Hand-over note after my visit to a group of prosthetics workshops, which fits arms to wearers and sells them on with its own service.

They need a myoelectric below-elbow prosthesis, left, with a five-finger hand. Their present hands only open and close, so wearers can't point, pinch a key or hold a tray. About 200 arms a year, each to one wearer's arm scan.

**The wearer we start with**
- 456 mm from elbow rim to middle fingertip, within 5 mm. The stump ends 131 mm short of the wrist.
- No harness over the shoulder.
- Palm, without the thumb, at most 90 mm wide and 40 mm thick at mid-palm.
- Whole arm 800 g.

**What it must do**
- Power grip 75 N; pinch between thumb and two fingers 11 N.
- Hold 2 kg without using current.
- Close from flat hand to fist in 1.3 s.
- Stand a 20 N push on a straight fingertip, from nail or pad side.
- 1,000 grips on one charge.
- The other hand turns the wrist and takes the hand off. The wrist stays put with the 2 kg hanging 30 mm off its axis.

**What it must fit**
- A wrist ring 45 mm outside, the size that their bench tools hold.
- Their stock electrodes, 27 x 18 x 9.5 mm, 4.8 to 8.4 V.
- The 7.4 V supply that the rest of their range uses.

**Surroundings**
Everyday wear, indoors and out. A glove goes on for dirt and wet. Whatever touches skin must pass ISO 10993. Their technicians want to exchange a single finger at the bench.

**Money**
Our cost should stay under 6,000 euros an arm, with at most 10,000 euros of tooling for the whole product.

**Who makes it**
We are a small precision shop with milling, turning, grinding, sheet work and polymer printing. Our regular suppliers do casting, moulding, gears, springs, heat treatment, coating and electronics.

## Design

**1. What the grips ask of one finger**

I take the power grip with the object pressing at the middle joints, 46.6 mm from a large finger's knuckle pin. A quarter of 75 N there needs 0.87 N m. A pinch also works through the coupled middle joint, so 5.5 N on a pad needs about 0.61 N m. I size the knuckle for 0.87.

Pointing and key pinch need fingers that move alone, and the thumb must both bend and swing. That makes six drives.

**2. The motors go into the fingers**

Five motors in the palm, pulling cords, would keep the fingers light. But tubes 11.8 mm wide would lie over the thumb's swing drive and take the palm from 35 to about 47 mm thick, against a limit of 40. So each finger's first segment is its own motor tube: a 10 mm gearmotor in an 11.8 mm tube, with a 0.9 mm wall. Large fingers take a motor 31 mm long with its head, the little finger and thumb one of 26.

The same drive, repeated six times, also serves the cost aim: one worm, one wheel, one guide and one cap, each made 1,200 or 2,400 times a year.

**3. Holding 2 kg with the current off**

Bevel gears would run better, but they drive back and would need a brake. I use a single-start worm that walks round a fixed bronze segment of a 19-tooth wheel.

- Lead angle: atan(0.6 / 6.6) = 5.2 degrees. It locks if friction exceeds about 0.08.
- Large fingers: 0.156 N m x 19 x 0.3 efficiency = 0.89 N m. That just covers 0.87. The little finger gives 0.84 and, being shorter, needs 0.74.
- Speed without load: 328 rpm / 19 = 104 degrees a second; the little finger makes 88.
- Worm thrust: 0.89 N m / 5.7 mm = 156 N. One of two bronze guides takes it, at about 13 MPa on its face, so the gearhead sees only torque.

A slipping clutch would protect the teeth. Only 2.8 mm lies between worm and gearhead, and at most 3.3 mm behind the motor's tags, so it doesn't fit. So outside loads reach the teeth, which don't stand the brief's nail push yet.

**4. A middle joint without a motor**

Two rods from the knuckle block to the outer segment form a crossed four-bar, which bends the middle joint through about 120 degrees while the knuckle turns 102. A gear train would be rigid; the bowed 1.7 mm rods give under a knock. Their hooks have an inside radius of half the wire, too tight for hard wire, so the rods are bent annealed and then hardened.

A push on the pad of a straight finger goes into a stop of two horns on two lugs, not into the rods.

**5. The thumb swings on one long pin**

The sixth drive lies across the palm and swings a milled platform through 95 degrees. In a pinch the thumb's pad lies about 57 mm from the swing axis, so 11 N to the side needs 0.63 N m; the drive gives 0.84. The thumb's bend gives 0.83 N m, just about 11 N at its pad. In a pinch the thumb is therefore set first, and its locked worm holds while the fingers press.

One 3 x 50 mm pin runs through chassis, platform and bracket. Two dowels line up the bracket, and the wrist plate shuts the pin in.

**6. A wrist that turns without winding its leads**

A hardened plug turns in a body inside the 45 mm ring, with a four-pole coaxial contact on its axis. Six ball plungers drop into nine flutes. At 12 N each they hold about 6 x 12 N x 1.48 x 11 mm = 1.2 N m, against 2 kg x 9.81 x 30 mm = 0.6 N m.

The flutes are open toward the plug's tip, so they don't hold against a pull. A sprung keeper does that, catching 1.35 mm under the plug's collar. A button moves it 1.8 mm and frees the hand.

**7. Two shells and the elbow carry the arm**

Without a harness, the arm and its load, about 28 N, hang on the elbow. The inner socket's two wings close in above the elbow's knobs with a pad each. A separate outer forearm leaves room between stump and wrist for the battery, 36 x 55 x 18 mm.

A carbon laminate would be lighter, but needs a cast and hand lay-up for every wearer. Both shells are printed in PA12 straight from the scan, and the socket is sealed with a skin-safe paint.

**8. Current and leads**

Two lithium-polymer cells give 7.4 V and 1.5 Ah. Three digits tighten at a time: 3 x 1 A, 20% more at worst, is 3.6 A, under the 7.5 A fuse.

The two fine leads of each finger's and the thumb's motor leave through the tube's flank in a sleeve, pass round the carrier's rounded hub and form a loop in the palm, which gives what a bending finger draws out. The wrist's leads pass a 14 mm way with their plug on.

There are no position sensors. The controller reckons position from voltage and current, and zeroes it at the open stops.

**Making 200 arms a year**

- Chassis, carriers, tubes and outer segments: 7075, milled. Castings would need tools, and their bores would still be machined.
- Covers, sleeves, slide faces and deflectors: printed PA12. Moulds for large covers would use up the tooling budget.
- Toothed segments: phosphor bronze, turned, with the teeth generated on the mill so that they wrap the worm.
- Worms: stainless 420, turned, hardened, ground and polished.
- Fingertips: silicone, pressed in three small moulds.
- Bought: gearmotors, electrodes, battery, charging port, coaxial contacts, ball plungers, pins and screws.

**Putting it together, and taking a finger off**

1. Fit gearmotor, guide, worm, guide and cap into each tube. Screw the cap up to the worm and ease it 15 degrees, which gives 0.02 mm of play. Fingers and thumb then get their lead sleeve and slide face.
2. Press dowel and segment into the carrier and ream the pin's seat through both. Hook in the rods and the outer segment, lay in the tube, then fit knuckle pin and middle pivot.
3. Add deflector, sleeve and tip.
4. Put swing drive, thumb and bracket on the chassis and push the swing pin in from below. Add the four fingers.
5. Fit wrist plate, plug, board and covers.
6. Bond the coupling into the forearm, slide the battery in from the elbow and snap in the port.
7. Slide the forearm over the inner socket, fix it with four screws and push the hand on.

To exchange a finger, take off covers and board, undo two screws, unplug its leads and free their slit bush.

**Check against the brief**

- Length 456 mm: met, about 455.5. Room for the stump: met, the socket's inside ends 131 mm short of the wrist.
- Palm: met, 78 mm at its widest and 35 thick at mid-palm.
- Mass 800 g: missed. The estimate is about 870 g. Some 70 g must come off before release, first from the outer forearm's 2.5 mm wall and the aluminium coupling body; how thin they can go has to be worked out and load-tested, since it costs stiffness. The model doesn't have this change yet: it still shows the wall and the coupling body at their full thickness.
- No harness: to be tested on the wearer.
- Power grip 75 N: to be tested. The sum gives 79 N at the middle joints at peak current, if the worms pass on 30% of the power; below 29% the motors need a higher current limit.
- Pinch 11 N: met by calculation, 16 N from two nearly straight fingers; index alone gives 8.
- 2 kg without current: to be tested, since greased friction is only a little above 0.08. The worm also rubs on its guide's face, at 2.4 mm radius, so the drive as a whole locks from 3.3 x 0.091 / (3.3 / cos 25° + 2.4) = 0.05. A dropped load can hurt, so before release the 2 kg must also hold while shaken; if a finger slips, its worm guides need more friction, and its motor more current to keep the grip.
- Fist in 1.3 s: to be tested. At the motors' no-load speed the little finger, the slowest, takes 1.15 s; friction in the worm adds to that, and past 1.3 s it needs a faster motor. A fist with the thumb across first waits about 1 s for the swing and misses; the controller must then move both at once.
- 20 N on a fingertip: missed from the nail side, to be tested from the pad side. From the nail side one tooth alone is estimated at 380 MPa, against a yield of 450. Its flank is worse off: on a straight finger the middle joint turns 1.34 times as fast as the knuckle, so the teeth take 20 N x (46 + 38 + 1.34 x 38) mm = 2.7 N m, three times the drive's peak. That presses one flank alone with about 1,060 MPa, or two with 750 each, and they dent at 750. Before release the segment needs a harder bronze or a larger wheel, so that one flank alone stays under its limit. The test must look for dents too.
- 1,000 grips: to be tested. Tightening three digits at 3.6 A for 1 s takes 1 mAh a grip, which leaves 0.5 Ah for opening and electronics. All five, three and then two, take up to 1.6 mAh, and 1,000 of those grips exceed the 1.5 Ah: the controller must tighten for a shorter time, or the battery must grow.
- Wrist holds its angle: met by calculation, 1.2 against 0.6 N m.
- Wrist turned and hand taken off by the other hand: to be tested. Turning needs 1.2 to 2.1 N m with plungers of 12 to 22 N, pulling off an estimated 30 N.
- 45 mm ring, electrodes, 7.4 V: met. The ring is drawn at 45 mm and the electrodes' windows for 27 x 18; the 7.4 V battery feeds them 6.4 to 8.4 V.
- ISO 10993: to be tested on the sealed socket; the electrodes need their maker's proof.
- Everyday wear: open. A glove covers the hand, but the forearm has gaps at port, gain dials, button and elbow rim. They need seals, unless the buyer's glove reaches over them.
- Single finger exchanged at the bench: met.
- Cost and tooling: not costed; both must be worked out before release. The repeated drive and the printed covers and shells serve them.

Open until the segment is changed: a fingertip knock above about 24 N may set a tooth, and one from about 10 N on the nail may dent the flank of a tooth that bears alone. The weak spots I accept: the bronze segment is a wearing part; reckoned positions drift until the hand next opens fully; and the hand isn't watertight, so it depends on its glove.

design.py (build123d, millimetres) builds the pieces and their assembly, and ends with product, the parts list, where each made piece names the folder of its shop programs. Its other words: bodies: what moves as one, the first standing still; joins: how the copies of a body hold; joints: a tree, each at 0 in the pose drawn; stops: copies that meet at the end of a range; loops: pins that close a linkage; couples: gears, screws, belts and cables; followers: pushed along until they touch; springs: their two ends; cables: drawn only; order: each copy with the way it comes from, and how far; show: about six seconds of the product at work; stands: false if it is held, hung or bolted down; mounted: what a wall, door or bench holds; carries: the load of its use; yearly: how many are made in a year; spec: the ratings, loads, sizes and flows of such a product; drives: what moves each axis; tools: tool points with their payload. Part 1 of 3:

FILE: design.py
"""Below-elbow myoelectric prosthesis, left: a hand with six worm drives and eleven joints, on a forearm with its socket."""

import functools
import math

from build123d import *


# The hand and the forearm are measured from the middle of the wrist: x to the little finger, y to the back, z to the fingertips.
# The pieces of a digit are measured from its knuckle pin in the same way. A corner (a, b, r) of an outline is rounded by r.
WRIST_Z = 277

# Screws: size -> pitch, clearance hole, tap drill, counterbore
SCREWS = {1.6: (0.35, 1.8, 1.25, 2.9), 2: (0.4, 2.4, 1.6, 4.4), 2.5: (0.45, 2.9, 2.05, 5), 3: (0.5, 3.4, 2.5, 6), 4: (0.7, 4.5, 3.3, 8)}
SUNK_HEAD = 2.24  # ISO 10642 head, in diameters
FINE_PITCH = 0.5
LEAD_IN = 0.3

# Digits
KNUCKLE_Y = -6
KNUCKLES = {"index": (-28.5, 85), "middle": (-7.5, 86.5), "ring": (11.5, 82.5), "little": (29, 79.5)}  # x, z
LONG, SHORT = 46, 38.5  # knuckle pin to middle pivot, along the tube
KNUCKLE_RANGE = 102
PIN_D, PIN_SEAT, PIN_RUN = 3, 3.02, 3.03  # ISO 2338 pin; the bores that hold it, a push fit, and those that turn on it
PIN_LEDGE, PIN_SINK = 2.8, 0.2  # a seat ends in a knock-out hole, into which the pin's chamfer sinks so far
KNUCKLE_PIN_L = 14

# Worm drive
# The wheel is hard-drawn CuSn8, which yields at 450 MPa. The drive's peak presses its flanks with 610 MPa on one tooth and 430 on two; they dent at 750.
# There is no clutch: 20 N on the nail of a straight finger bends one tooth alone to 380 MPa, and 30 N beside the open thumb to 330
MODULE, TEETH, WORM_D, PRESSURE_ANGLE, BACKLASH = 0.6, 19, 6.6, 25, 0.03
PITCH_R = MODULE * TEETH / 2
CENTRES = PITCH_R + WORM_D / 2
WORM_LEAD = math.pi * MODULE
WORM_OD, WORM_ROOT = 7.7, WORM_D - 2.5 * MODULE
WORM_THREAD = 0.45 * WORM_LEAD  # thick at the pitch line: the hard steel gives up what the bronze teeth gain
WORM_L, WORM_CHAMFER, JOURNAL_D, JOURNAL_L = 7.4, 0.6, 3.97, 1.5
WORM_BORE, WORM_FLAT, WORM_RELIEF, WORM_DRIVE_L = 2.1, 0.8, 2.3, 5
WORM_COUNTERBORE = 0.5  # deep, at the motor's end: it clears the shoulder where the shaft's flat ends
SEGMENT_W, SEGMENT_SEAT, SEGMENT_PALM = 4.8, -4, -3.1
RIM_D, RIM_CHAMFER, THROAT_R, ROOT_R = 13, 0.4, WORM_D / 2 - MODULE, WORM_OD / 2 + MODULE / 4  # the radii are about the worm's axis
GAPS = [(k + 0.5) * 360 / TEETH for k in range(-2, 7)]  # only those that the worm reaches are cut
KEY_D, KEY_L, KEY_SEAT, KEY_DEPTH, KEY_LEDGE = 2.5, 6, 2.48, 3.7, 2.3  # the ISO 2338 dowel that keys a segment to its carrier; it is pressed into both
GUIDE_D, GUIDE_BORE, GUIDE_L, GUIDE_FACE_D, GUIDE_CONE = 7.98, 4, 1.6, 5.6, 0.7
CAP_THREAD, CAP_L, CAP_HEAD_D, CAP_HEAD_H, CAP_RELIEF, CAP_SLOT = 8.5, 3.4, 9.2, 1.1, (7.7, 1.1), (1.2, 0.7)
END_PLAY = 0.02  # the cap's head stands clear: it is screwed up to the worm, eased by 15 degrees and locked
MOTOR_BORE, MOTOR_D, GEARHEAD_L, LONG_MOTOR_L, SHORT_MOTOR_L = 10, 9.96, 14, 17, 12
NOSE_THREAD, NOSE_L, SHAFT_D, SHAFT_FLAT, SHAFT_L, PLANET_CARRIER = 5.5, 2.6, 1.97, 0.73, 8.5, (7, -3, -2)  # carrier: d, from z, to z
TAG_X, TAG = 2.2, (0.3, 1, 1.5)  # the motor's solder tags: thick, wide, high

# First segment
TUBE_D, KEEL_W, KEEL_Y, FLANK_R = 11.8, 7.4, 1.4, 5.8
LUG_R, HEEL_SLOPE, HEEL_L, KEEL_Z, KEEL_BLEND = 3, KNUCKLE_RANGE - 90, 5.8, 12, 14  # in a fist the lugs' heels lie flat on the carrier's stops
TAIL_Z, TAIL_R, GUIDE_SEAT_Z, MOTOR_FACE_Z, WORM_ROOM_D = -8.5, 2.2, WORM_L / 2 + GUIDE_L, 8, 8
HOUSING_W, HOUSING_D, HOUSING_Y, HOUSING_Z = 9.2, 9.8, 4.1, 7.1
CHANNEL_D, CHANNEL_Y, LEAD_WINDOW = 6, 5.5, (2.45, 4.15, 8.3, 15.3)  # the leads' way under the motor, and out through the +x flank: y from, y to, z from, z to
SLOT_W, SLOT_STEPS, SMALL_R = 5, ((2, 7.5), (HOUSING_Y, 7.2), (5.2, 6), (6.1, 5)), 1.25  # slot for the toothed segment: floor y, and z of its ends
PIVOT_Y, PIVOT_D, TUBE_OVER = 7.5, 2.5, 3.2
TUBE_SEAMS, TUBE_SEAM = (11.6, 7), (0.6, 0.2)  # from the knuckle pin and from the middle pivot; wide, deep
KEEL_FLAT, VENT = (4, 21.5, 3.5), (1, 3.3, 9)  # a flat along each flank: to y, from z, at x; the motor's vent in it: d, y, from the middle pivot
WICK_HOLE, WICK_AT = (1, 1.9), (5.6, 7.2, 13.6)  # in each flank; the gearmotor's locking compound is wicked in here: d, mouth; x, y, z
RIB_GROOVE_X, RIB_GROOVE = 1.7, (1.2, 0.4)  # two grooves leave three ribs on the palm side of the middle joint: wide, deep
SLIDE_R, SLIDE_SPIGOT_D, SLIDE_SPIGOT_L = 8.1, 9.7, 5.4
SLIDE_W = 11.4  # over two flats, which keep the printed face off the fork's cheeks
WING_X, WING_R, WING_Y = (3.7, 4.6), 7.4, -4.5  # the wings keep the rods' hooks in their bores
BARREL_D, BARREL_L, BARREL_THREAD, PIVOT_RECESS = 2.47, 15.7, 4.3, (4.8, 0.4)
PIVOT_HEAD, PIVOT_SLOT, PIVOT_SCREW, PIVOT_SCREW_L, PIVOT_RELIEF = (4.6, 0.8), (0.5, 0.4), 1.6, 3.5, (1.15, 1.1)

# Four-bar linkage
# The rods are bent annealed and hardened after, since their hooks are too tight for hard wire.
# 20 N on the nail of a straight finger stresses the rods to 810 MPa, and they spring back from 30 N, 1300 MPa;
# a push on its pad goes into the middle joint's stop
ROD_BASE, ROD_TIP, THUMB_ROD_BASE = (4.7, 5.8), (-3.7, 5.6), (-0.8, 5)  # y, z of the bores
ROD_D, ROD_BORE, ROD_X, ROD_HOOK_R, ROD_BOW, ROD_RUN, ROD_BOW_R = 1.7, 1.75, 5.55, 1.7, 1.5, 4.5, 6
EAR_W, EAR_GAP, THUMB_EAR_W, HOOK_PROUD = 16.4, 14.1, 17.8, 0.1  # over and between the ears that take the hooks
HORN_X, HORN_Y, LUG_Y = (1.7, 4.6), 6.2, 4  # the middle joint's stop: two horns of the outer segment land on two lugs of the slide face

# Carrier
CARRIER_W, CARRIER_GAP = 15, 12.6
CARRIER_FACE, CARRIER_BACK, CARRIER_END, CARRIER_SLOT_W = -5.5, 2, -27, KEEL_W + 0.2
HUB_Y, SEAT_Y, HUB_Z, CARRIER_BEVEL, CARRIER_CORNER_R = 2.6, HOUSING_Y - 0.05, 2.3, 1.8, 2
EAR_Y, EAR_Z, EAR_ROOM_Z = (2.9, 8), 1.6, 3.2
EAR_TOP = [(EAR_Y[1], 7.6, 3.2), (EAR_Y[0], 7.6, 1.8)]
CARRIER_SIDE = [(CARRIER_FACE, CARRIER_END), (CARRIER_BACK, CARRIER_END), (CARRIER_BACK, -9.6, 4.1), (EAR_Y[1], -5.5, 3), *EAR_TOP,
                (EAR_Y[0], HUB_Z, SMALL_R), (0, HUB_Z, 2.6), (CARRIER_FACE, 0.3, 1)]
NOTCH_W, NOTCH_END, NOTCH_Y, FIST_STOP_Z = 5.4, -8.4, -3.4, -LUG_R - 0.02  # the notch in its face; the fist's two stops stand beside it
LEAD_WAY_R, LEAD_WAY_END, THUMB_LEAD_FLOOR = 2.3, -11, 3.4  # the leads' channel round the back of the +x hub
LEAD_WAY_X, LEAD_WAY_W = (CARRIER_GAP + CARRIER_SLOT_W) / 4, (CARRIER_GAP - CARRIER_SLOT_W) / 2
LEAD_Y, LEAD_SLEEVE, LEAD_BORE, LEAD_EXIT = 3.3, (0.85, 1.4), (0.55, 1.1), (2.2, 13.2)  # thick, wide; x and z of its end in the flank
BUSH, BUSH_X, BUSH_Z, BUSH_PROUD, LOOP_FLOOR = (3.5, 1, 3), 5, -14, 1, -18  # d, bore, length; it grips the leads in the chassis, behind their loop
CARRIER_SCREW_Z, CARRIER_SINK, CARRIER_STAY_Z, STAY_DEPTH = -22, 3.2, -15.5, 4.4

# Outer segment, sleeve, deflector and tips, measured from the middle pivot
CHEEK_R, WEB_Z, COLLAR_Z, COLLAR_W, NECK_Y, MID_R = 3.8, 9.4, 11.5, 10.2, -2.6, 1.65
FORK_SIDE = [(CHEEK_R, -CHEEK_R, CHEEK_R), (CHEEK_R, COLLAR_Z), (NECK_Y, COLLAR_Z), (NECK_Y, 8.6, SMALL_R), (-6, 6.9, 1.8), (-3.6, -CHEEK_R, 3.6)]
FORK_SHOULDER_Z, FORK_GAP, FORK_ROOT_R, LAND_Y = 8.5, 11.9, 2.5, -2.7  # behind LAND_Y the cheeks bear on the tube's sides
CORE_W, CORE_H, CORE_PLAY = 5, 4, 0.2
# The cores' ends as corners (y, z), from the pad to the nail; each runs on under its pad
LONG_CORE, SHORT_CORE, THUMB_CORE = [(-2, 38), (2, 38)], [(-2, 35), (-0.5, 35), (2, 28)], [(-2, 28.5), (0, 30), (2, 30)]
SLEEVE_END, SLEEVE_SCREWS_Z, SLEEVE_SINK = 21.5, (15.4, 19.2), 0.9
DEFLECTOR_W, DEFLECTOR_END, PEG_Z, PEG_D, PEG_HOLE = 3, 14.2, 13, 1.2, 1.5
# Rows of a sculpted body: z, x from, x to, y from, y to, fullness (2 is an ellipse)
SLEEVE = [(COLLAR_Z, -5.3, 5.3, -3.4, 4.3, 3.4), (14, -5.2, 5.2, -4.6, 4.5, 3.2), (17, -5.1, 5.1, -5.4, 4.6, 3), (SLEEVE_END, -5, 5, -5.6, 4.6, 2.8)]
TIP_ROOT = SLEEVE[-1]
THUMB_SLEEVE = [(7, -4.8, 4.8, -6.2, 4.2, 3.4), (COLLAR_Z, -5.3, 5.3, -6, 4.6, 3.4), (17, -5.1, 5.1, -5.6, 4.8, 3), TIP_ROOT]
LARGE_TIP = [TIP_ROOT, (28, -5, 5, -5.6, 4.6, 2.7), (31, -4.6, 4.6, -5.6, 4.4, 2.6), (38, -4.5, 4.5, -5.5, 3.3, 2.5), (42, -4.2, 4.2, -4.5, 2.3, 2.3),
             (44, -3.4, 3.4, -3.2, 1.7, 2.2), (45.4, -2.1, 2.1, -1.8, 1, 2), (46, -0.9, 0.9, -0.8, 0.4, 2)]
SMALL_TIP = [TIP_ROOT, (26.5, -4.9, 4.9, -5.6, 4.4, 2.7), (31, -4.6, 4.6, -5.4, 3.4, 2.5), (34.5, -4.3, 4.3, -4.5, 2.4, 2.3),
             (36.5, -3.4, 3.4, -3.2, 1.7, 2.2), (37.9, -2.1, 2.1, -1.8, 1, 2), (38.5, -0.9, 0.9, -0.8, 0.4, 2)]
THUMB_TIP = [TIP_ROOT, (23.5, -5, 5, -5.9, 4, 2.7), (26.5, -4.8, 4.8, -5.4, 3.7, 2.6), (29.5, -4.1, 4.1, -3.2, 3.6, 2.3), (31.6, -2.5, 2.5, -0.4, 3.3, 2),
             (32.5, -1, 1, 1.4, 2.7, 2)]  # its pad stands proud of the sleeve
TIP_GRIP, WAIST_Z, WAIST_DEPTH = 0.1, 24.5, 0.8  # the silicone is stretched over the core and drops into its waist

# Thumb
SWING = (-9, -11, 45.5)  # on the swing's axis, in the middle of its lugs
THUMB_PIN = (-39, -10, 40)
THUMB_LEAN, THUMB_OPEN, THUMB_CLOSE, THUMB_CURL, SWING_RANGE = 12, 40, 20, 9, 95
HOUSING_END = 37
PLUG_SPIGOT, PLUG_L, PLUG_FLATS, PLUG_SCREW_Z = (9.96, 2.2), 7.5, (-3.5, 4.5), 4
TAG_ROOM, LEAD_NOTCH_W = (8, 1.5), 3  # d and depth of the plug's room for the motor's tags
PLATFORM_FACE, PLATFORM_BACK, PLATFORM_PLATE = SWING[1] + CARRIER_FACE, SWING[1] + SEAT_Y, 3
PLATFORM_HUB, PLATFORM_ROUND, PLATFORM_LOW, PLATFORM_TOP, EAR_PLAY = 3.5, 4, 25, 52, 0.1
PLATFORM_EDGE = SWING[0] + PLATFORM_HUB
PLATFORM = [(PLATFORM_EDGE, PLATFORM_TOP), (-28.5, PLATFORM_TOP, 1), (-28.5, 44, SMALL_R), (-32, 41.5, 1), (-32, 28, 3), (-27.5, 21, 2), (-17.5, 21, SMALL_R),
            (-17.5, 17.5, 1), (-13.2, 17.5, 1), (-13.2, PLATFORM_LOW, SMALL_R), (PLATFORM_EDGE, PLATFORM_LOW)]
PLATFORM_WINDOW, TANG_POCKET = (-25.5, -15, 45.5, 49.5), (-11.8, 39.6)  # x from, x to, z from, z to; x and z of its walls
WINDOW_THROUGH = -19  # beyond this x the window has a floor, in which the segment's dowel lies
BRIGHT_SCREWS, DARK_SCREWS, PLATFORM_HOLE = [(-20.5, 35), (-14.8, 35.5)], [(-28, 33.5), (-19, 28.5)], (-26, 27.5, 3)
SWING_PIN_L, SWING_RELIEF = 50, (3.2, 10)  # one pin, shut in by the wrist plate; its bore in the chassis is relieved from below
SWING_POCKET = (3.5, 0.5)  # d, depth; in the wrist plate, it takes the pin at its longest
THUMB_HUB_Z, THUMB_EAR_Z = 2.6, 2
THUMB_EAR = [(HUB_Y, THUMB_HUB_Z, 1), (1.4, 6.9, 1.6), (-2.6, 6.9, 1.6), (-3.2, 3.1, SMALL_R)]  # y, z from its pin
THUMB_HEAD = [*THUMB_EAR, (-8.4, 3.1, 2), (-8.4, -1.2), (-4.3, -4.4), (SEAT_Y, -10.6), (SEAT_Y, -1, 3)]
STOP_PIN_D, STOP_PIN_SEAT, STOP_PIN_ARM = 2, 2.02, 5
TANG = [(-35, 39.4), (-12, 39.4, 2.6), (-12, 29, 2), (-16.5, 23.5, 2), (-28.5, 23.5, 2), (-33, 30), (-35, 33)]
TANG_BACK, TANG_ROOT = -7.5, -32.2
BOOT = [(-53.4, 35, 1), (-50.5, 23.5, 14), (-42, 16.3, 10), (-32.6, 16.8, 2), (-32.6, 38.2, 1), (-42, 36.2, 6)]
BOOT_W, BOOT_EDGE_R, BOOT_SCREW, BOOT_SWEEP_R = 19, 0.9, (1.8, -6.1), 17.4
BRACKET_TOP, BRACKET_LEFT, BRACKET_FRONT, BRACKET_TAB = 57.5, -28, -14.5, (-20.7, -15.3, -10.5, 66)  # tab: x from, x to, front y, top z
SWING_STOP_LOW, SWING_STOP_RIGHT, SWING_STOP_BACK = 49.3, 0.4, -8.2
BRACKET_SCREWS = [(-18, 62), (-24, 54.3)]
BRACKET_DOWELS, DOWEL_L, DOWEL_ROOM = [(SWING[0], 54.8), (-19.5, 54.8)], 6, 0.3  # they line up the swing's bores and take the stop's load

# Chassis, mounts and board
PLATE_H = 7
CHASSIS_FRONT, CHASSIS_BACK, WEB_Y, MOUNT_TOP = -2, 6.5, 4, -12.5
CHASSIS = [(-20, PLATE_H), (20, PLATE_H), (29.5, 18, 6), (35.5, 36, 6), (37, 67.5, 1), (22, 67.5, 6), (17, 70.5, 3), (4, 70.5, 6), (-2, 74.5, 3),
           (-14, 74.5, 4), (-22, 73, 6), (-33, 73, 3), (-33, 55, 6), (-25, 18, 6)]
FOOT, FOOT_TOP = (-19.5, 19.5, -12, 12), 15.5
TROUGH, PLUG_PAD_X, CHASSIS_POCKETS = (-20, 39.3, 51.8), 28.3, [(7.5, 25, 26.5, 36.5), (-22, -4, 26.5, 36.5)]
BOSS_R, POST_R, POST_Y, POCKET_R = 2.9, 2.7, -14, 2.5
CABLE_D, CABLE_WINDOW = 14, (-7.5, 7.5, FOOT_TOP, 24)  # the wrist harness passes with its plug on
LEAD_HOLES, WRIST_BUSH = [(-8.8, 31.8), (12.8, 31.8)], (8, 6, 12)
GROMMET_HOLE, GROMMET_PANEL, GROMMET_BORE, GROMMET_FLANGE, GROMMET_SPOT_D = 6, 1.5, 4, (9, 1.5), 9.3
STAY_SINK, RIB_FRONT, RIB_RISE, MOUNT_PLAY = 4.5, -9.3, 1, 0.2
BOARD, BOARD_Y, BOARD_T, BOARD_R, BOARD_BOSS_D = (-19, 23, 26, 66), 8.5, 1.2, 2, 4.6
BOARD_SCREWS = [(x, z) for x in (-15.5, 19.5) for z in (29.5, 55.5)]
MOTOR_SOCKETS = {"index": (-13, 65, 0), "middle": (-3, 65, 0), "ring": (7, 65, 0), "little": (17, 65, 0), "thumb": (-18, 39, 90), "swing": (22, 39, -90)}  # mouth x, z, turn
WRIST_SOCKET = (1, 27, 180)
ACH_SOCKET, PICO_SOCKET = (4.2, 4.3, 1.4, 0.5), (14.3, 6, 2, 1.5)  # wide, deep, high, what the plug stands out
BUZZER, SOUND_HOLE_D = (17.5, 47.3), 2  # x, z

# Covers
COVER_WALL, PARTING_Y, COVER_GAP = 1.6, 1, 0.3
PALM = [(0.2, -27.9, 29.7, -21.5, 21.5, 2.5), (7, -28.1, 32.3, -21.5, 21.5, 2.6), (18, -29.6, 36, -20.5, 21, 2.9), (34, -32.5, 38.7, -17.2, 19.5, 3.3),
        (46, -34.5, 39.8, -13.6, 18.5, 3.9), (56, -36.5, 40, -11, 17.8, 4.3), (69, -38, 39.8, -10, 16.8, 4.6), (79, -38, 39.2, -9.6, 15.6, 4.6),
        (84, -37.6, 38.2, -9, 14.2, 4.6), (87.5, -35.8, 35.6, -7.4, 12, 4.6)]
THUMB_WINDOW = [(-45, 16), (-2.2, 16, 2), (-2.2, 35, 3), (1.2, 40, 3), (1.2, 53, 3), (-2.2, 58.2)]
PLATE_WINDOW = (-4.2, -22)  # the wrist plate lies open as far as this x, at the front and at the back
PALM_SEAMS, SEAM_DEPTH = [[(33.5, 43), (29.5, 29), (26, 16), (24, 7), (23.8, -1)], [(-4.7, 17), (-4.7, 6)]], 0.7
# Cover screws: x, z, y of the face that the boss stands on, y of the head's seat
POST_SCREW, FOOT_SCREW, PLATE_SCREWS = (1, 28.5, POST_Y, -16.8), (16, 12.3, FOOT[2], -14.5), [(10.4, 4.6, -16, -18.4), (20.3, 4.6, -11, -14)]
BACK_SCREWS, BACK_SEAT_Y = [(-26.5, 47), (29.5, 34), (-21.5, 21.5), (25, 15.5)], 10
COVER_BOSS_D, KNUCKLE_SLOT_Y = 6.8, 11.4
HEEL_RIB = (4, 3, 8, 16)  # under the thumb: thick, to x, from z, to z

# Wrist coupling
PLATE, PLATE_SPOT_D = (52, 39), 7.2
FLANGE_D, FLANGE_T, FLANGE_ROOT_R, PILOT, PILOT_PLAY = 39, 2.5, 0.6, (18, 2), 0.1
FLANGE_SCREWS = [(x, y) for x in (-12.7, 12.7) for y in (-8.7, 8.7)]
WRIST_D, WRIST_PLAY, WRIST_END = 22, 0.05, -20.7
PLUG_TIP, PLUG_COLLAR_D, PLUG_RAMP, PLUG_BORE = (17.2, 1.8), 20.5, 15, 12.6  # the tip pushes the keeper aside; the collar passes under the balls, and the ramp lifts them
SEAL_Z, SEAL_GROOVE, SEAL = -5.5, (19.5, 2), (19.5, 1.5)
DETENT_Z, DETENTS, PLUNGER_ANGLES, PLUNGER_GAP = -10.5, 9, (40, 80, 160, 200, 280, 320), 0.15
FLUTE_D, FLUTE_DEPTH, FLUTE_TOP = 2.4, 0.6, -8.5  # the flutes are open toward the tip: they hold against turning, but not against a pull
BALL_D, BALL_STROKE, BALL_OUT = 2.5, 0.8, 0.7  # a ball stands so far out of its plunger as it lies in a flute
RING_D, RING_BORE, RING_TOP, RING_FLOOR, RING_END, RING_GROOVES = 45, 41, -0.4, -18.2, -24, ((-6, -11), 43.6, 2)
BODY_TOP, BODY_SCREW_X, BODY_SINK, KEEPER_ROOM = -2.6, 17, 2.8, (29, 3.3)
KEEPER_T, KEEPER_HOLE, KEEPER_TRAVEL, KEEPER_GROOVE_D, KEEPER_GROOVE_R = 3.04, 21.4, 1.8, 17, 0.5
KEEPER_Z = RING_FLOOR + KEEPER_T / 2
KEEPER_SEAT_Y, KEEPER_BACK_Y = -12.4, 20.1
KEEPER_HALF = [(1.8, KEEPER_SEAT_Y), (1.8, -17.8), (6, -17.8), (14.3, -7, 4), (14.3, 11, 4), (4, KEEPER_BACK_Y)]
SPRING_D, SPRING_WIRE, SPRING_L, SPRING_FREE, SPRING_COILS = 3, 0.4, 8, 11, 8
BUTTON_STEM, BUTTON_HEAD, BUTTON_THREAD_L, BUTTON_RELIEF = (3, 8.5), (8, 2.5), 3.5, (1.45, 1.1)
COAX_D, COAX_SEAT_Z, COAX_PIN_D, COAX_THREAD, NOSE_ROOM = 14, -18, 5, (10, 0.75), (21.5, 3)
COAX_FLANGE, COAX_HEX, COAX_TAIL = (12, 0.8), (10, 2), (9, 6)  # across, long

# Forearm and socket are shaped to one wearer
ARM_WALL, SOCKET_GAP, SOCKET_WALL, NECK_END = 2.5, 0.4, 3.2, -26.5
FOREARM = [(-280, -34.7, 54.6, -40, 39, 2.1), (-258, -34.7, 54.2, -39.8, 38.8, 2.1), (-222, -34.7, 50.2, -39, 38, 2.1), (-200, -34.6, 47.8, -37.6, 37, 2.1),
           (-178, -33.7, 45.8, -35, 36, 2.1), (-144, -32.8, 43.3, -34.6, 35, 2.1), (-130, -32.6, 42.6, -38.6, 34.5, 2.1), (-94, -33, 41, -38.8, 34, 2.1),
           (-69, -34.2, 40, -38.6, 34, 2.1), (-55, -35.4, 39.3, -34.7, 34, 2.1), (-32, -36, 36.8, -34, 33.2, 2.1), (-21, -34, 33.6, -32, 31.2, 2.1),
           (-13, -30.5, 29.8, -29, 28.6, 2), (-5, -25, 25, -25, 25, 2), (RING_TOP, -24.2, 24.2, -24.2, 24.2, 2)]
FLAT_Y = -35  # the flat over the cells
NECK_SEAM = (-5, 1.5, 0.4)  # the crease round the neck: z, radius, depth
STUMP = [(-172, -27, 41, -28.5, 32, 2.1), (-150, -19.5, 36.5, -20.5, 29.5, 2), (-138, -13, 31, -13.5, 26, 2), (-131, -6, 24.5, -7, 21, 2), (-127.5, 2, 17, 0, 14.5, 2)]
BRIM_CENTRE, BRIM_RISE, BRIM_R = (9, 0), 2, (1.2, 0.8)  # the edges of socket and forearm are rounded so much
BRIM = [(0, -262), (23, -274), (40, -277), (58, -271), (71, -260), (82, -248), (91, -236), (101, -226), (114, -216.5), (129, -209.5), (150, -205.5),
        (178, -204), (197, -207), (207, -222), (215, -241), (224, -252), (239, -255.5), (256, -253.5), (277, -247.5), (308, -243), (338, -249)]  # degrees from +x toward the palm, z
# Places on the forearm: degrees from +x toward the palm, z
ELECTRODES, SOCKET_SCREWS, PORT = [(66, -221), (240, -218)], [(111, -203), (19, -260), (192, -194), (292, -232)], (134, -147)
ELECTRODE, ELECTRODE_R, ELECTRODE_BACK = (18, 27, 8.5), 4, 3.9  # wide, long, thick; its back lies so far under the skin
LEG, LEG_THROAT = (2.6, 5, -2.8), 1.6  # d, length, height
DENT, BULGE, DIAL_HOLE_D = (4.8, 17, 24), (2.5, 13, 22), 3  # height, half width, half length
CONDYLES, CONDYLE_PAD = [(40, -266), (239, -247)], (8, 17, 10)  # the wings close in above the elbow's two knobs, and the arm hangs on them
ANCHOR_HOLE, ANCHOR_PAD = (4, 6.6), (2, 13, 13)  # d, floor under the forearm's skin; the socket's wall swells smoothly behind each blind hole
PORT_OVAL, PORT_T, PORT_D, PORT_L, PORT_PLUGS, PORT_SEAT = (18.5, 21), 1.6, 12, 13, (10, 5, 2), (1.4, 3)
PORT_HOLE = PORT_D + 0.6
PORT_BARB, PORT_ARM = (0.5, 4, 2, 0.25), (0.8, 8, 0.9)  # over the hole's edge, wide, long, behind the seat's floor; thick, long, and its room to give
BATTERY, BATTERY_X, BATTERY_TOP, BATTERY_Y = (36, 55, 18), 7, -63, -26.5  # two lithium-polymer cells 803450 and their board in a case
PAD = (30, 14, 1.4)  # squeezed from 2
CRADLE_PLAY, CRADLE_WALL, CRADLE_L, CRADLE_HOLLOW, CRADLE_LEAD_IN = 0.3, 1.6, 38, 22, 0.8
TONGUE_W, TONGUE_BARB = 20, (0.8, 1.5, 5)  # over the battery's edge, its land, and its length with the lead-in
TAB, TAB_T, TAB_Y = (33, 59, -103, -58), 2, 6  # x from, x to, z from, z to
LEAD_D, SIGNAL_D, SUPPLY_D = 0.5, 0.8, 1.2  # cables; the motors' leads are high-flex, of 0.025 alloy strands in PTFE
PORT_LEAD_Y, PORT_LEAD_R = 1.5, 5  # the leads leave the port's plugs here and turn toward the wrist


def rounded(corners, closed=True):
    """Lines and arcs through corners (point, radius)."""
    spans = []
    for k, (p, r) in enumerate(corners):
        if not r:
            spans.append((p, None, p))
            continue
        a, b = (corners[k - 1][0] - p).normalized(), (corners[(k + 1) % len(corners)][0] - p).normalized()
        half = math.radians(a.get_angle(b)) / 2
        spans.append((p + a * (r / math.tan(half)), p + (a + b).normalized() * (r / math.sin(half) - r), p + b * (r / math.tan(half))))
    edges = []
    for k, (start, middle, end) in enumerate(spans):
        if middle is not None:
            edges.append(Edge.make_three_point_arc(start, middle, end))
        following = spans[(k + 1) % len(spans)][0]
        if (closed or k + 1 < len(spans)) and (following - end).length > 1e-5:
            edges.append(Edge.make_line(end, following))
    return Wire(edges)


def outline(corners):
    """A face with the corners (a, b) or (a, b, radius)."""
    turn = sum(p[0] * q[1] - q[0] * p[1] for p, q in zip(corners, corners[1:] + corners[:1]))
    return Face(rounded([(Vector(*c[:2]), c[2] if len(c) > 2 else 0) for c in corners[::1 if turn > 0 else -1]]))


def window(a0, a1, b0, b1, r=0):
    return outline([(a0, b0, r), (a1, b0, r), (a1, b1, r), (a0, b1, r)])


def both_sides(half):
    return half + [(-c[0], *c[1:]) for c in half[::-1]]


def along_x(face, x0, x1, mode=Mode.ADD):
    """Extrudes a face drawn in (y, z)."""
    extrude(Plane.YZ.offset(x0) * face, x1 - x0, dir=(1, 0, 0), mode=mode)


def along_y(face, y0, y1, mode=Mode.ADD):
    """Extrudes a face drawn in (x, z)."""
    extrude(Plane.XZ.offset(-y0) * face, y1 - y0, dir=(0, 1, 0), mode=mode)


def along_z(face, z0, z1, mode=Mode.ADD):
    extrude(Plane.XY.offset(z0) * face, z1 - z0, dir=(0, 0, 1), mode=mode)


def disc(a, b, d):
    return Face(Wire.make_circle(d / 2, Plane((a, b, 0))))


def hexagon(across):
    return outline([(across / math.sqrt(3) * math.cos(k * math.pi / 3), across / math.sqrt(3) * math.sin(k * math.pi / 3)) for k in range(6)])


def turned(steps, mode=Mode.ADD):
    """Revolves corners (diameter, z) about z."""
    revolve(Plane.XZ * outline([(c[0] / 2, *c[1:]) for c in steps]), Axis.Z, mode=mode)


def groove(d, inner_d, z0, z1):
    return [(d, z0), (inner_d, z0), (inner_d, z1), (d, z1)]


def hole(at, way, d, depth, sunk=0):
    """A flat-bottomed or through hole from a point, with a 90 degree mouth of diameter sunk."""
    mouth = [(sunk / 2, 0), (d / 2, (sunk - d) / 2)] if sunk else [(d / 2, 0)]
    shape = Solid.revolve(Plane.XZ * outline([(0, 0), *mouth, (d / 2, depth), (0, depth)]), 360, Axis.Z)
    add(Plane(at, z_dir=way) * shape, mode=Mode.SUBTRACT)


def drill_depth(size, depth):
    """A blind thread is drilled two pitches deeper."""
    return depth + 2 * SCREWS[size][0]


def tapped(at, way, size, depth):
    """A blind thread in its drilled hole."""
    core, deep = SCREWS[size][2] / 2, drill_depth(size, depth)
    shape = Solid.revolve(Plane.XZ * outline([(0, 0), (size / 2, 0), (size / 2, depth), (core, depth), (core, deep), (0, deep + core * math.tan(math.radians(20)))]), 360, Axis.Z)
    add(Plane(at, z_dir=way) * shape, mode=Mode.SUBTRACT)


def row_at(rows, z):
    """The row at z, on curves that pass through the given rows without overshooting."""
    rates = [[(v - u) / (b[0] - a[0]) for u, v in zip(a, b)] for a, b in zip(rows, rows[1:])]
    slopes = [rates[0], *([2 * p * q / (p + q) if p * q > 0 else 0 for p, q in zip(a, b)] for a, b in zip(rates, rates[1:])), rates[-1]]
    k = min(max(sum(r[0] <= z for r in rows) - 1, 0), len(rows) - 2)
    h = rows[k + 1][0] - rows[k][0]
    t = (z - rows[k][0]) / h
    return [(1 + 2 * t) * (1 - t) ** 2 * a + t * (1 - t) ** 2 * h * p + t * t * (3 - 2 * t) * b + t * t * (t - 1) * h * q
            for a, b, p, q in zip(rows[k], rows[k + 1], slopes[k], slopes[k + 1])]


def shrunk(rows, wall):
    """The rows one wall further in."""
    def inset(k, i):
        a, b = rows[max(k - 1, 0)], rows[min(k + 1, len(rows) - 1)]
        return wall * min(math.hypot(1, (b[i] - a[i]) / (b[0] - a[0])), 1.5) * (1 if i % 2 else -1)
    return [(r[0], *(r[i] + inset(k, i) for i in range(1, 5)), r[5]) for k, r in enumerate(rows)]


def on_row(row, angle, swell=0):
    """The point of a row's outline at an angle from +x toward the palm."""
    z, x0, x1, y0, y1, n = row
    c, s = math.cos(math.radians(angle)), -math.sin(math.radians(angle))
    r = (abs(2 * c / (x1 - x0)) ** n + abs(2 * s / (y1 - y0)) ** n) ** (-1 / n) + swell
    return Vector((x0 + x1) / 2 + r * c, (y0 + y1) / 2 + r * s, z)


def skin(rows, step, count=32, span=None, swell=lambda angle, z: 0):
    """A smooth solid along z through the rows, lofted at even steps. swell gives local bulges and dents."""
    z0, z1 = span or (rows[0][0], rows[-1][0])
    levels, sections = round((z1 - z0) / step), []
    for k in range(levels + 1):
        row = row_at(rows, z0 + (z1 - z0) * k / levels)
        turns = [math.radians(275 - 360 * i / count) for i in range(count)]
        angles = [math.degrees(math.atan2((row[4] - row[3]) * math.sin(t), (row[2] - row[1]) * math.cos(t))) for t in turns]
        points = [on_row(row, a, swell(a, row[0])) for a in angles]
        sections.append(Wire([Edge.make_spline(points, periodic=True, parameters=list(range(count + 1)))]))
    return Solid.make_loft(sections)


def turn(point, angle):
    """A point (y, z) of a digit, bent toward the palm."""
    c, s = math.cos(math.radians(angle)), math.sin(math.radians(angle))
    return point[0] * c - point[1] * s, point[0] * s + point[1] * c


FAR = 100
CUT = Mode.SUBTRACT


# ---------------------------------------------------------------- the worm drive, six times

def tube_seams(length):
    """The lower edges of the two rings round a finger's tube."""
    return [TUBE_SEAMS[0], length - TUBE_SEAMS[1]] if length else []


def rib_grooves(face_y, start):
    wide, deep = RIB_GROOVE
    for x in (RIB_GROOVE_X, -RIB_GROOVE_X):
        along_y(window(x - wide / 2, x + wide / 2, start, FAR, wide / 2), -FAR, face_y + deep, CUT)


def make_first_segment(length=LONG, end=None):
    """The motor tube, with the worm's housing and the two knuckle lugs. Without a length it has no middle pivot."""
    end = end or length + TUBE_OVER
    heel = -LUG_R * math.tan(math.radians(90 + HEEL_SLOPE) / 2)
    back = CENTRES + TUBE_D / 2
    with BuildPart() as tube:
        with BuildSketch(Plane.XY.offset(TAIL_Z)) as section:
            with Locations((0, CENTRES)):
                Circle(TUBE_D / 2)
                Rectangle(KEEL_W, CENTRES - heel, align=(Align.CENTER, Align.MAX))
            fillet(section.vertices().filter_by_position(Axis.Y, KEEL_Y, CENTRES), FLANK_R)
        extrude(amount=end - TAIL_Z)
        side = [(back + 0.3, TAIL_Z, TAIL_R), (back + 0.3, end), (KEEL_Y, end), (KEEL_Y, KEEL_Z, KEEL_BLEND), turn((-LUG_R, HEEL_L), -HEEL_SLOPE),
                (heel, -LUG_R, LUG_R), (HOUSING_Y, -LUG_R, SMALL_R), (HOUSING_Y, TAIL_Z)]
        along_x(outline(side), -TUBE_D, TUBE_D, Mode.INTERSECT)
        for s in (1, -1) if length else ():  # the flats run out in the cutter's radius
            along_x(window(-FAR, KEEL_FLAT[0], KEEL_FLAT[1], FAR, SMALL_R), s * KEEL_FLAT[2], s * TUBE_D, CUT)
        for z in tube_seams(length):
            girth = tube.part.intersect(Face.make_rect(FAR, FAR, Plane.XY.offset(z))).faces()[0].outer_wire()
            extrude(Face(girth.offset_2d(1), [girth.offset_2d(-TUBE_SEAM[1])]), TUBE_SEAM[0], dir=(0, 0, 1), mode=CUT)
        for s in (1, -1):  # room for the rods and for the carrier's cheeks
            along_z(window(s * HOUSING_W / 2, s * TUBE_D, -FAR, FAR).cut(disc(0, CENTRES, HOUSING_D)).faces()[0], -FAR, HOUSING_Z, CUT)
            along_x(window(-FAR, HOUSING_Y, -FAR, LEAD_WINDOW[3], SMALL_R), s * KEEL_W / 2, s * TUBE_D, CUT)
        hole((0, CENTRES, end), (0, 0, -1), MOTOR_BORE, end - MOTOR_FACE_Z, MOTOR_BORE + 2 * LEAD_IN)  # 10 H7 seat of the gearmotor
        hole((0, CHANNEL_Y, end), (0, 0, -1), CHANNEL_D, end - MOTOR_FACE_Z)
        hole((0, CENTRES, TAIL_Z), (0, 0, 1), WORM_ROOM_D, GUIDE_SEAT_Z - TAIL_Z)
        hole((0, CENTRES, TAIL_Z), (0, 0, 1), CAP_THREAD, -GUIDE_SEAT_Z - TAIL_Z + FINE_PITCH)
        hole((0, CENTRES, TAIL_Z), (0, 0, 1), NOSE_THREAD, MOTOR_FACE_Z - TAIL_Z)
        for floor, top in SLOT_STEPS:
            along_y(window(-SLOT_W / 2, SLOT_W / 2, -top, top, SMALL_R), -FAR, floor, CUT)
        hole((KEEL_W / 2, 0, 0), (-1, 0, 0), PIN_RUN, KEEL_W, PIN_D + 2 * LEAD_IN)
        if length:
            hole((-TUBE_D, PIVOT_Y, length), (1, 0, 0), PIVOT_D, 2 * TUBE_D)
            for s in (1, -1):
                hole((s * (WICK_AT[0] + 1), *WICK_AT[1:]), (-s, 0, 0), WICK_HOLE[0], 3, WICK_HOLE[1] + 2)
            hole((-TUBE_D, VENT[1], length - VENT[2]), (1, 0, 0), VENT[0], 2 * TUBE_D)
            along_x(window(*LEAD_WINDOW, (LEAD_WINDOW[1] - LEAD_WINDOW[0]) / 2), 0, TUBE_D, CUT)
            rib_grooves(KEEL_Y, length - TUBE_SEAMS[1] + 2 * TUBE_SEAM[0])
    return tube.part


def make_short_first_segment():
    return make_first_segment(SHORT)


def make_swing_housing():
    return make_first_segment(None, HOUSING_END)


def flank(z, side, height):
    """The point of the wheel that the worm's flank touches in the plane z, at this height under the worm's axis."""
    slope, screw, r = math.tan(math.radians(PRESSURE_ANGLE)), MODULE / 2, math.hypot(z, height)
    along = screw * math.atan2(z, height) + side * ((WORM_THREAD + BACKLASH) / 2 - (r - WORM_D / 2) * slope)
    contact = (height - WORM_D / 2) / (screw * z / r ** 2 + side * slope * height / r)
    return Vector(*turn((CENTRES - height, contact), math.degrees((along - contact) / PITCH_R)), z)


def tooth_gap(z):
    """The outline in the plane z of the gap that lies on +x."""
    deepest, shallowest = math.sqrt((WORM_OD / 2 + 0.1) ** 2 - z ** 2), CENTRES - RIM_D / 2 + 0.1
    left, right = (Edge.make_spline([flank(z, side, deepest + (shallowest - deepest) * k / 5) for k in range(6)]) for side in (1, -1))
    middle = (left @ 0) + (right @ 0)
    root = Vector(middle.X, middle.Y).normalized() * (CENTRES - math.sqrt(ROOT_R ** 2 - z ** 2)) + Vector(0, 0, z)
    return Wire([left, Edge.make_line(left @ 1, right @ 1), right, Edge.make_three_point_arc(right @ 0, root, left @ 0)])


RIM = [(RIM_D - 2 * RIM_CHAMFER, SEGMENT_W / 2), (RIM_D, SEGMENT_W / 2 - RIM_CHAMFER)]


def make_toothed_segment():
    """Cut from a throated worm wheel, whose teeth wrap the worm and touch it along lines. Its axis is z; x points to the finger's back, y to its tip."""
    gap = Solid.make_loft([tooth_gap((SEGMENT_W + 0.2) * k / 6) for k in range(-3, 4)])
    with BuildPart() as segment:
        turned([(0, SEGMENT_W / 2), *RIM, *((d, -z) for d, z in RIM[::-1]), (0, -SEGMENT_W / 2)])
        Torus(CENTRES, THROAT_R, mode=CUT)
        with Locations(*(Rot(0, 0, angle) for angle in GAPS)):
            add(gap, mode=CUT)
        along_z(window(SEGMENT_PALM, FAR, SEGMENT_SEAT, FAR), -SEGMENT_W, SEGMENT_W, Mode.INTERSECT)  # the lower flat bears on the carrier, metal to metal
        hole((0, 0, SEGMENT_W / 2), (0, 0, -1), PIN_SEAT, SEGMENT_W, PIN_D + 2 * LEAD_IN)
        hole((0, SEGMENT_SEAT, 0), (0, 1, 0), KEY_SEAT, -SEGMENT_SEAT, KEY_D + LEAD_IN)
    return segment.part


WORM_GROOVE = WORM_LEAD - WORM_THREAD - 2.5 * MODULE * math.tan(math.radians(PRESSURE_ANGLE))  # width at the root
WORM_END = [(JOURNAL_D - 0.4, WORM_L / 2 + JOURNAL_L), (JOURNAL_D, WORM_L / 2 + JOURNAL_L - 0.2), (JOURNAL_D, WORM_L / 2), (WORM_OD - 2 * WORM_CHAMFER, WORM_L / 2),
            (WORM_OD, WORM_L / 2 - WORM_CHAMFER)]


def d_shape(d, flat):
    return disc(0, 0, d).intersect(window(-d, flat, -d, d)).faces()[0]


def make_worm():
    """Single start, right-handed; it floats on the shaft's flat, so that only the guides centre it and take its thrust."""
    tip = WORM_L / 2 + JOURNAL_L
    mouth = WORM_GROOVE / 2 + ((WORM_OD - WORM_ROOT) / 2 + 0.2) * math.tan(math.radians(PRESSURE_ANGLE))
    section = Plane.XZ * outline([(WORM_ROOT / 2, -WORM_GROOVE / 2), (WORM_OD / 2 + 0.2, -mouth), (WORM_OD / 2 + 0.2, mouth), (WORM_ROOT / 2, WORM_GROOVE / 2)])
    groove = Solid.sweep(section, Wire([Edge.make_helix(WORM_LEAD, WORM_LEAD, WORM_D / 2)]), is_frenet=True)
    with BuildPart() as worm:
        turned([(0, tip), *WORM_END, *((d, -z) for d, z in WORM_END[::-1]), (0, -tip)])
        for k in range(-3, 3):
            add(Location((0, 0, k * WORM_LEAD), -90) * groove, mode=CUT)
        along_z(d_shape(WORM_BORE, WORM_FLAT), -tip, tip, CUT)
        hole((0, 0, tip), (0, 0, -1), WORM_RELIEF, WORM_COUNTERBORE)
        hole((0, 0, -tip), (0, 0, 1), WORM_RELIEF, 2 * tip - WORM_COUNTERBORE - WORM_DRIVE_L)
    return worm.part


def make_worm_guide():
    """Bearing and thrust ring; z = 0 is its back."""
    with BuildPart() as guide:
        turned([(GUIDE_BORE, 0), (GUIDE_D, 0), (GUIDE_D, GUIDE_L - GUIDE_CONE), (GUIDE_FACE_D, GUIDE_L), (GUIDE_BORE, GUIDE_L)])
    return guide.part


CAP = [(CAP_THREAD - 0.8, CAP_L), (CAP_THREAD, CAP_L - 0.4), (CAP_THREAD, CAP_RELIEF[1]), (CAP_RELIEF[0], CAP_RELIEF[1]), (CAP_RELIEF[0], 0), (CAP_HEAD_D, 0),
       (CAP_HEAD_D, 0.5 - CAP_HEAD_H), (CAP_HEAD_D - 1, -CAP_HEAD_H)]


def make_worm_cap():
    with BuildPart() as cap:
        turned([(0, CAP_L), *CAP, (0, -CAP_HEAD_H)])
        along_z(window(-FAR, FAR, -CAP_SLOT[0] / 2, CAP_SLOT[0] / 2), -CAP_HEAD_H, CAP_SLOT[1] - CAP_HEAD_H, CUT)
    return cap.part


def make_gearmotor(motor_l=LONG_MOTOR_L):
    """Planetary head and brushed motor; z = 0 is the head's face."""
    rear, (d, low, high) = -GEARHEAD_L - motor_l, PLANET_CARRIER
    with BuildPart() as motor:
        turned([(SHAFT_D + 0.04, NOSE_L), (NOSE_THREAD, NOSE_L), (NOSE_THREAD, 0), (MOTOR_D - 0.4, 0), (MOTOR_D, -0.2), (MOTOR_D, 0.4 - GEARHEAD_L), (MOTOR_D - 1, 0.4 - GEARHEAD_L),
                (MOTOR_D - 1, -GEARHEAD_L), (MOTOR_D, -GEARHEAD_L), (MOTOR_D, rear + 0.3), (MOTOR_D - 0.6, rear), (0, rear), (0, low - 0.05),
                *groove(SHAFT_D + 0.04, d + 0.4, low - 0.05, high + 0.05)[1:]])
        for s in (1, -1):  # a forked key in these notches screws it into the tube
            along_z(window(s * 3.5, s * MOTOR_D, -0.75, 0.75), rear, rear + 1, CUT)
            along_z(window(s * TAG_X - TAG[0] / 2, s * TAG_X + TAG[0] / 2, -TAG[1] / 2, TAG[1] / 2), rear - TAG[2], rear)
    return motor.part


def make_gearmotor_shaft():
    with BuildPart() as shaft:
        along_z(disc(0, 0, PLANET_CARRIER[0]), *PLANET_CARRIER[1:])
        along_z(disc(0, 0, SHAFT_D), PLANET_CARRIER[2], SHAFT_L)
        along_z(window(-FAR, -SHAFT_FLAT, -FAR, FAR), NOSE_L + 0.2, SHAFT_L, CUT)
    return shaft.part


# ---------------------------------------------------------------- the digits

PIN_DEPTH = (CARRIER_W + KNUCKLE_PIN_L) / 2 - PIN_SINK


def pin_seat():
    """The knuckle pin is pushed in from +x as far as its ledge; the lead-in runs out in an ear that stands beside it."""
    ear = (THUMB_EAR_W - CARRIER_W) / 2
    hole((CARRIER_W / 2, 0, 0), (-1, 0, 0), PIN_LEDGE, CARRIER_W)
    hole((CARRIER_W / 2 + ear, 0, 0), (-1, 0, 0), PIN_SEAT, PIN_DEPTH + ear, PIN_D + 2 * (LEAD_IN + ear))


def key_seat(at=(0, 0, SEGMENT_SEAT), way=(0, 0, -1)):
    """The segment's dowel is pressed in as far as a ledge."""
    hole(at, way, KEY_SEAT, KEY_DEPTH, KEY_D + LEAD_IN)
    hole(at, way, KEY_LEDGE, KEY_DEPTH + 1)


def lead_way(end):
    """The leads wrap round the rounded hub as the digit bends."""
    along_x(outline([(0, FAR), (0, LEAD_WAY_R), (LEAD_WAY_R, LEAD_WAY_R, LEAD_WAY_R), (LEAD_WAY_R, end), (FAR, end), (FAR, FAR)]), CARRIER_SLOT_W / 2, CARRIER_GAP / 2, CUT)


def make_carrier():
    """The bright knuckle block: it holds the pin, the toothed segment and the rods' near ends."""
    w = CARRIER_W / 2
    with BuildPart() as carrier:
        along_x(outline(CARRIER_SIDE), -w, w)
        along_y(window(-w, w, CARRIER_END, FAR, CARRIER_CORNER_R), -FAR, FAR, Mode.INTERSECT)
        along_z(outline(both_sides([(w - CARRIER_BEVEL, CARRIER_FACE), (w, CARRIER_FACE + CARRIER_BEVEL), (w, FAR)])), -FAR, FAR, Mode.INTERSECT)
        along_x(outline([(EAR_Y[1], EAR_Z), *EAR_TOP, (EAR_Y[0], EAR_Z)]), -EAR_W / 2, EAR_W / 2)
        along_y(window(-EAR_GAP / 2, EAR_GAP / 2, EAR_ROOM_Z, FAR, MID_R), HUB_Y, FAR, CUT)
        along_y(window(-CARRIER_GAP / 2, CARRIER_GAP / 2, -FAR, FAR), SEAT_Y, FAR, CUT)
        along_y(window(-CARRIER_GAP / 2, CARRIER_GAP / 2, SEGMENT_SEAT, FAR, MID_R), HUB_Y, FAR, CUT)
        along_y(window(-CARRIER_SLOT_W / 2, CARRIER_SLOT_W / 2, FIST_STOP_Z, FAR), -FAR, FAR, CUT)
        along_z(window(-CARRIER_SLOT_W / 2, CARRIER_SLOT_W / 2, NOTCH_Y, FAR, MID_R), SEGMENT_SEAT, 0, CUT)
        along_y(window(-NOTCH_W / 2, NOTCH_W / 2, NOTCH_END, FAR, NOTCH_W / 2), -FAR, NOTCH_Y, CUT)
        lead_way(LEAD_WAY_END)
        key_seat()
        pin_seat()
        hole((-EAR_W / 2, *ROD_BASE), (1, 0, 0), ROD_BORE, EAR_W)
        hole((0, CARRIER_FACE, CARRIER_SCREW_Z), (0, 1, 0), SCREWS[3][3], CARRIER_SINK)
        hole((0, CARRIER_FACE, CARRIER_SCREW_Z), (0, 1, 0), SCREWS[3][1], FAR)
        tapped((0, CARRIER_BACK, CARRIER_STAY_Z), (0, -1, 0), 2, STAY_DEPTH + 0.8)
    return carrier.part


def waist():
    for s in (1, -1):
        along_y(disc(s * (CORE_W / 2 - WAIST_DEPTH + SMALL_R), WAIST_Z, 2 * SMALL_R), -CORE_H / 2, CORE_H / 2, CUT)


def bevel_core(core):
    along_x(outline([*core, (CORE_H / 2, FAR), (-CORE_H / 2, FAR)]), -CORE_W, CORE_W, CUT)

def make_outer_segment(core=LONG_CORE):
    """Fork, collar and core in one."""
    w = EAR_W / 2
    with BuildPart() as fork:
        along_x(outline(FORK_SIDE), -w, w)
        along_y(outline(both_sides([(w, -FAR), (w, FORK_SHOULDER_Z, 3), (COLLAR_W / 2, COLLAR_Z)])), -FAR, FAR, Mode.INTERSECT)
        along_y(window(-FORK_GAP / 2, FORK_GAP / 2, -FAR, WEB_Z, FORK_ROOT_R), -FAR, FAR, CUT)
        along_y(window(-EAR_GAP / 2, EAR_GAP / 2, -FAR, WEB_Z, FORK_ROOT_R), -FAR, LAND_Y, CUT)
        for s in (1, -1):
            along_y(window(s * HORN_X[0], s * HORN_X[1], WEB_Z, COLLAR_Z), CHEEK_R, HORN_Y)
        along_y(outline(both_sides([(CORE_W / 2 + SMALL_R, COLLAR_Z - 1), (CORE_W / 2 + SMALL_R, COLLAR_Z), (CORE_W / 2, COLLAR_Z, SMALL_R), (CORE_W / 2, core[1][1], 1.5)])), -CORE_H / 2, CORE_H / 2)
        bevel_core(core)
        waist()
        for s in (1, -1):
            hole((s * w, 0, 0), (-s, 0, 0), *PIVOT_RECESS)
        hole((-w, 0, 0), (1, 0, 0), PIVOT_D, EAR_W)
        hole((-w, *ROD_TIP), (1, 0, 0), ROD_BORE, EAR_W)
        for z in SLEEVE_SCREWS_Z:
            hole((-w, 0, z), (1, 0, 0), 1.6, EAR_W)
        hole((0, CORE_H, PEG_Z), (0, -1, 0), PEG_HOLE, 2 * CORE_H)
    return fork.part


def make_short_outer_segment():
    return make_outer_segment(SHORT_CORE)


def make_thumb_outer_segment():
    return make_outer_segment(THUMB_CORE)


def make_slide_face():
    """Shuts the tube; it is rounded about the middle pivot, its origin, and the deflector runs past it."""
    axis_y = CENTRES - PIVOT_Y
    with BuildPart() as face:
        with BuildSketch(Plane.XY.offset(TUBE_OVER)):
            with Locations((0, axis_y)):
                Circle(TUBE_D / 2)
                Rectangle(SLIDE_W, FAR, mode=Mode.INTERSECT)
                Rectangle(2 * WING_X[1], CENTRES - KEEL_Y, align=(Align.CENTER, Align.MAX))
        extrude(amount=SLIDE_R)
        add(Solid.make_sphere(SLIDE_R + 0.3).rotate(Axis.Y, 90), mode=Mode.INTERSECT)
        along_z(window(-FAR, FAR, -FAR, FAR), SLIDE_R - 0.5, FAR, CUT)
        along_z(disc(0, axis_y, SLIDE_SPIGOT_D), TUBE_OVER - SLIDE_SPIGOT_L, TUBE_OVER)
        chamfer(face.edges().group_by(Axis.Z)[0], LEAD_IN)
        for s in (1, -1):
            along_x(disc(0, 0, 2 * WING_R).intersect(window(-FAR, WING_Y, -FAR, TUBE_OVER + 1)).faces()[0], s * WING_X[0], s * WING_X[1])
            along_z(disc(0, axis_y, TUBE_D).intersect(window(s * HORN_X[0], s * HORN_X[1], LUG_Y, HORN_Y)).faces()[0], TUBE_OVER, WEB_Z)
        rib_grooves(KEEL_Y - PIVOT_Y, 0)
        hole((-TUBE_D, 0, 0), (1, 0, 0), PIVOT_D + 0.3, 2 * TUBE_D)
    return face.part


PIVOT_BEVEL = [(PIVOT_HEAD[0] - 0.5, PIVOT_HEAD[1]), (PIVOT_HEAD[0], PIVOT_HEAD[1] - 0.25)]
PIVOT_POINT = [(PIVOT_SCREW, 0.25 - PIVOT_SCREW_L), (PIVOT_SCREW - 0.5, -PIVOT_SCREW_L)]


def pivot_head():
    d, h = PIVOT_HEAD
    turned([(0, h), *PIVOT_BEVEL, (d, 0), (0, 0)])
    along_z(window(-d, d, -PIVOT_SLOT[0] / 2, PIVOT_SLOT[0] / 2), h - PIVOT_SLOT[1], h, CUT)


def make_pivot_barrel():
    with BuildPart() as barrel:
        pivot_head()
        along_z(disc(0, 0, BARREL_D), -BARREL_L, 0)
        chamfer(barrel.edges().group_by(Axis.Z)[0], 0.15)
        tapped((0, 0, -BARREL_L), (0, 0, 1), PIVOT_SCREW, BARREL_THREAD)
    return barrel.part


def make_pivot_screw():
    with BuildPart() as screw:
        pivot_head()
        turned([(0, 0), *groove(PIVOT_SCREW, PIVOT_RELIEF[0], 0, -PIVOT_RELIEF[1])[1:], *PIVOT_POINT, (0, -PIVOT_SCREW_L)])
    return screw.part


def rod_ends(length, base=ROD_BASE, curl=0):
    """The rod's two bores as (y, z) of the first segment."""
    tip = turn(ROD_TIP, curl)
    return base, (PIVOT_Y + tip[0], length + tip[1])


FINGER_ROD, LITTLE_ROD, THUMB_ROD = rod_ends(LONG), rod_ends(SHORT), rod_ends(SHORT, turn(THUMB_ROD_BASE, -THUMB_OPEN), THUMB_CURL)


THUMB_HOOK = (THUMB_EAR_W - EAR_W) / 2  # nothing backs the thumb's rods at their base, so those hooks are longer
LONG_HOOKS = {"rear": (THUMB_HOOK, 0), "front": (0, THUMB_HOOK)}


def rod_corners(ends, longer=(0, 0)):
    half, hook = math.dist(*ends) / 2, EAR_W / 2 + HOOK_PROUD - ROD_X
    side = lambda s, more: [(Vector(hook + more, 0, s * half), 0), (Vector(0, 0, s * half), ROD_HOOK_R), (Vector(0, -ROD_BOW, s * (half - ROD_RUN)), ROD_BOW_R)]
    return side(-1, longer[0]) + side(1, longer[1])[::-1]


def make_spring_rod(ends=FINGER_ROD, longer=(0, 0)):
    """Bowed to pass the tube, and to give under a knock; turned end for end, a finger's rod serves the other side."""
    path = rounded(rod_corners(ends, longer), closed=False)
    with BuildPart() as rod:
        with BuildSketch(Plane(path @ 0, z_dir=path % 0)):
            Circle(ROD_D / 2)
        sweep(path=path)
    return rod.part


def make_little_spring_rod():
    return make_spring_rod(LITTLE_ROD)


def make_rear_thumb_rod():
    return make_spring_rod(THUMB_ROD, LONG_HOOKS["rear"])


def make_front_thumb_rod():
    return make_spring_rod(THUMB_ROD, LONG_HOOKS["front"])


def make_sleeve(rows=SLEEVE):
    with BuildPart() as sleeve:
        add(skin(rows, 1.25, 24))
        if rows[0][0] < COLLAR_Z:  # a pad that reaches back over the palm side of the joint
            along_x(outline([(FAR, COLLAR_Z), (NECK_Y - 0.2, COLLAR_Z), (NECK_Y - 0.2, 9), (-6.6, 5.8), (FAR, 0)]), -FAR, FAR, CUT)
        w, h = CORE_W / 2 + CORE_PLAY, CORE_H / 2 + CORE_PLAY
        along_y(outline(both_sides([(w + SMALL_R, COLLAR_Z - 1), (w + SMALL_R, COLLAR_Z), (w, COLLAR_Z + SMALL_R), (w, FAR)])), -h, h, CUT)
        along_y(window(-DEFLECTOR_W / 2 - CORE_PLAY, DEFLECTOR_W / 2 + CORE_PLAY, 0, DEFLECTOR_END + CORE_PLAY), 0, FAR, CUT)
        for z in SLEEVE_SCREWS_Z:
            hole((0, 0, z), (1, 0, 0), SCREWS[1.6][1], FAR)
            hole((TIP_ROOT[2] - SLEEVE_SINK, 0, z), (1, 0, 0), SCREWS[1.6][3], FAR)
    return sleeve.part


def make_thumb_sleeve():
    return make_sleeve(THUMB_SLEEVE)


def make_deflector():
    """Keeps a glove out of the middle joint."""
    with BuildPart() as deflector:
        along_x(outline([(CORE_H / 2, DEFLECTOR_END), (4.5, DEFLECTOR_END), (6.5, 6, 0.6), (CHEEK_R, 8), (CHEEK_R, COLLAR_Z + 0.1), (CORE_H / 2, COLLAR_Z + 0.1)]), -DEFLECTOR_W / 2, DEFLECTOR_W / 2)
        along_y(disc(0, PEG_Z, PEG_D), 0, CORE_H / 2)
    return deflector.part


def tip_core(core):
    """The hollow of a tip."""
    with BuildPart() as hollow:
        along_y(window(TIP_GRIP - CORE_W / 2, CORE_W / 2 - TIP_GRIP, SLEEVE_END - 5, core[1][1], 1.5), TIP_GRIP - CORE_H / 2, CORE_H / 2 - TIP_GRIP)
        bevel_core(core)
        waist()
    return hollow.part


def tip_body(rows):
    return skin(rows, 0.6, 20)
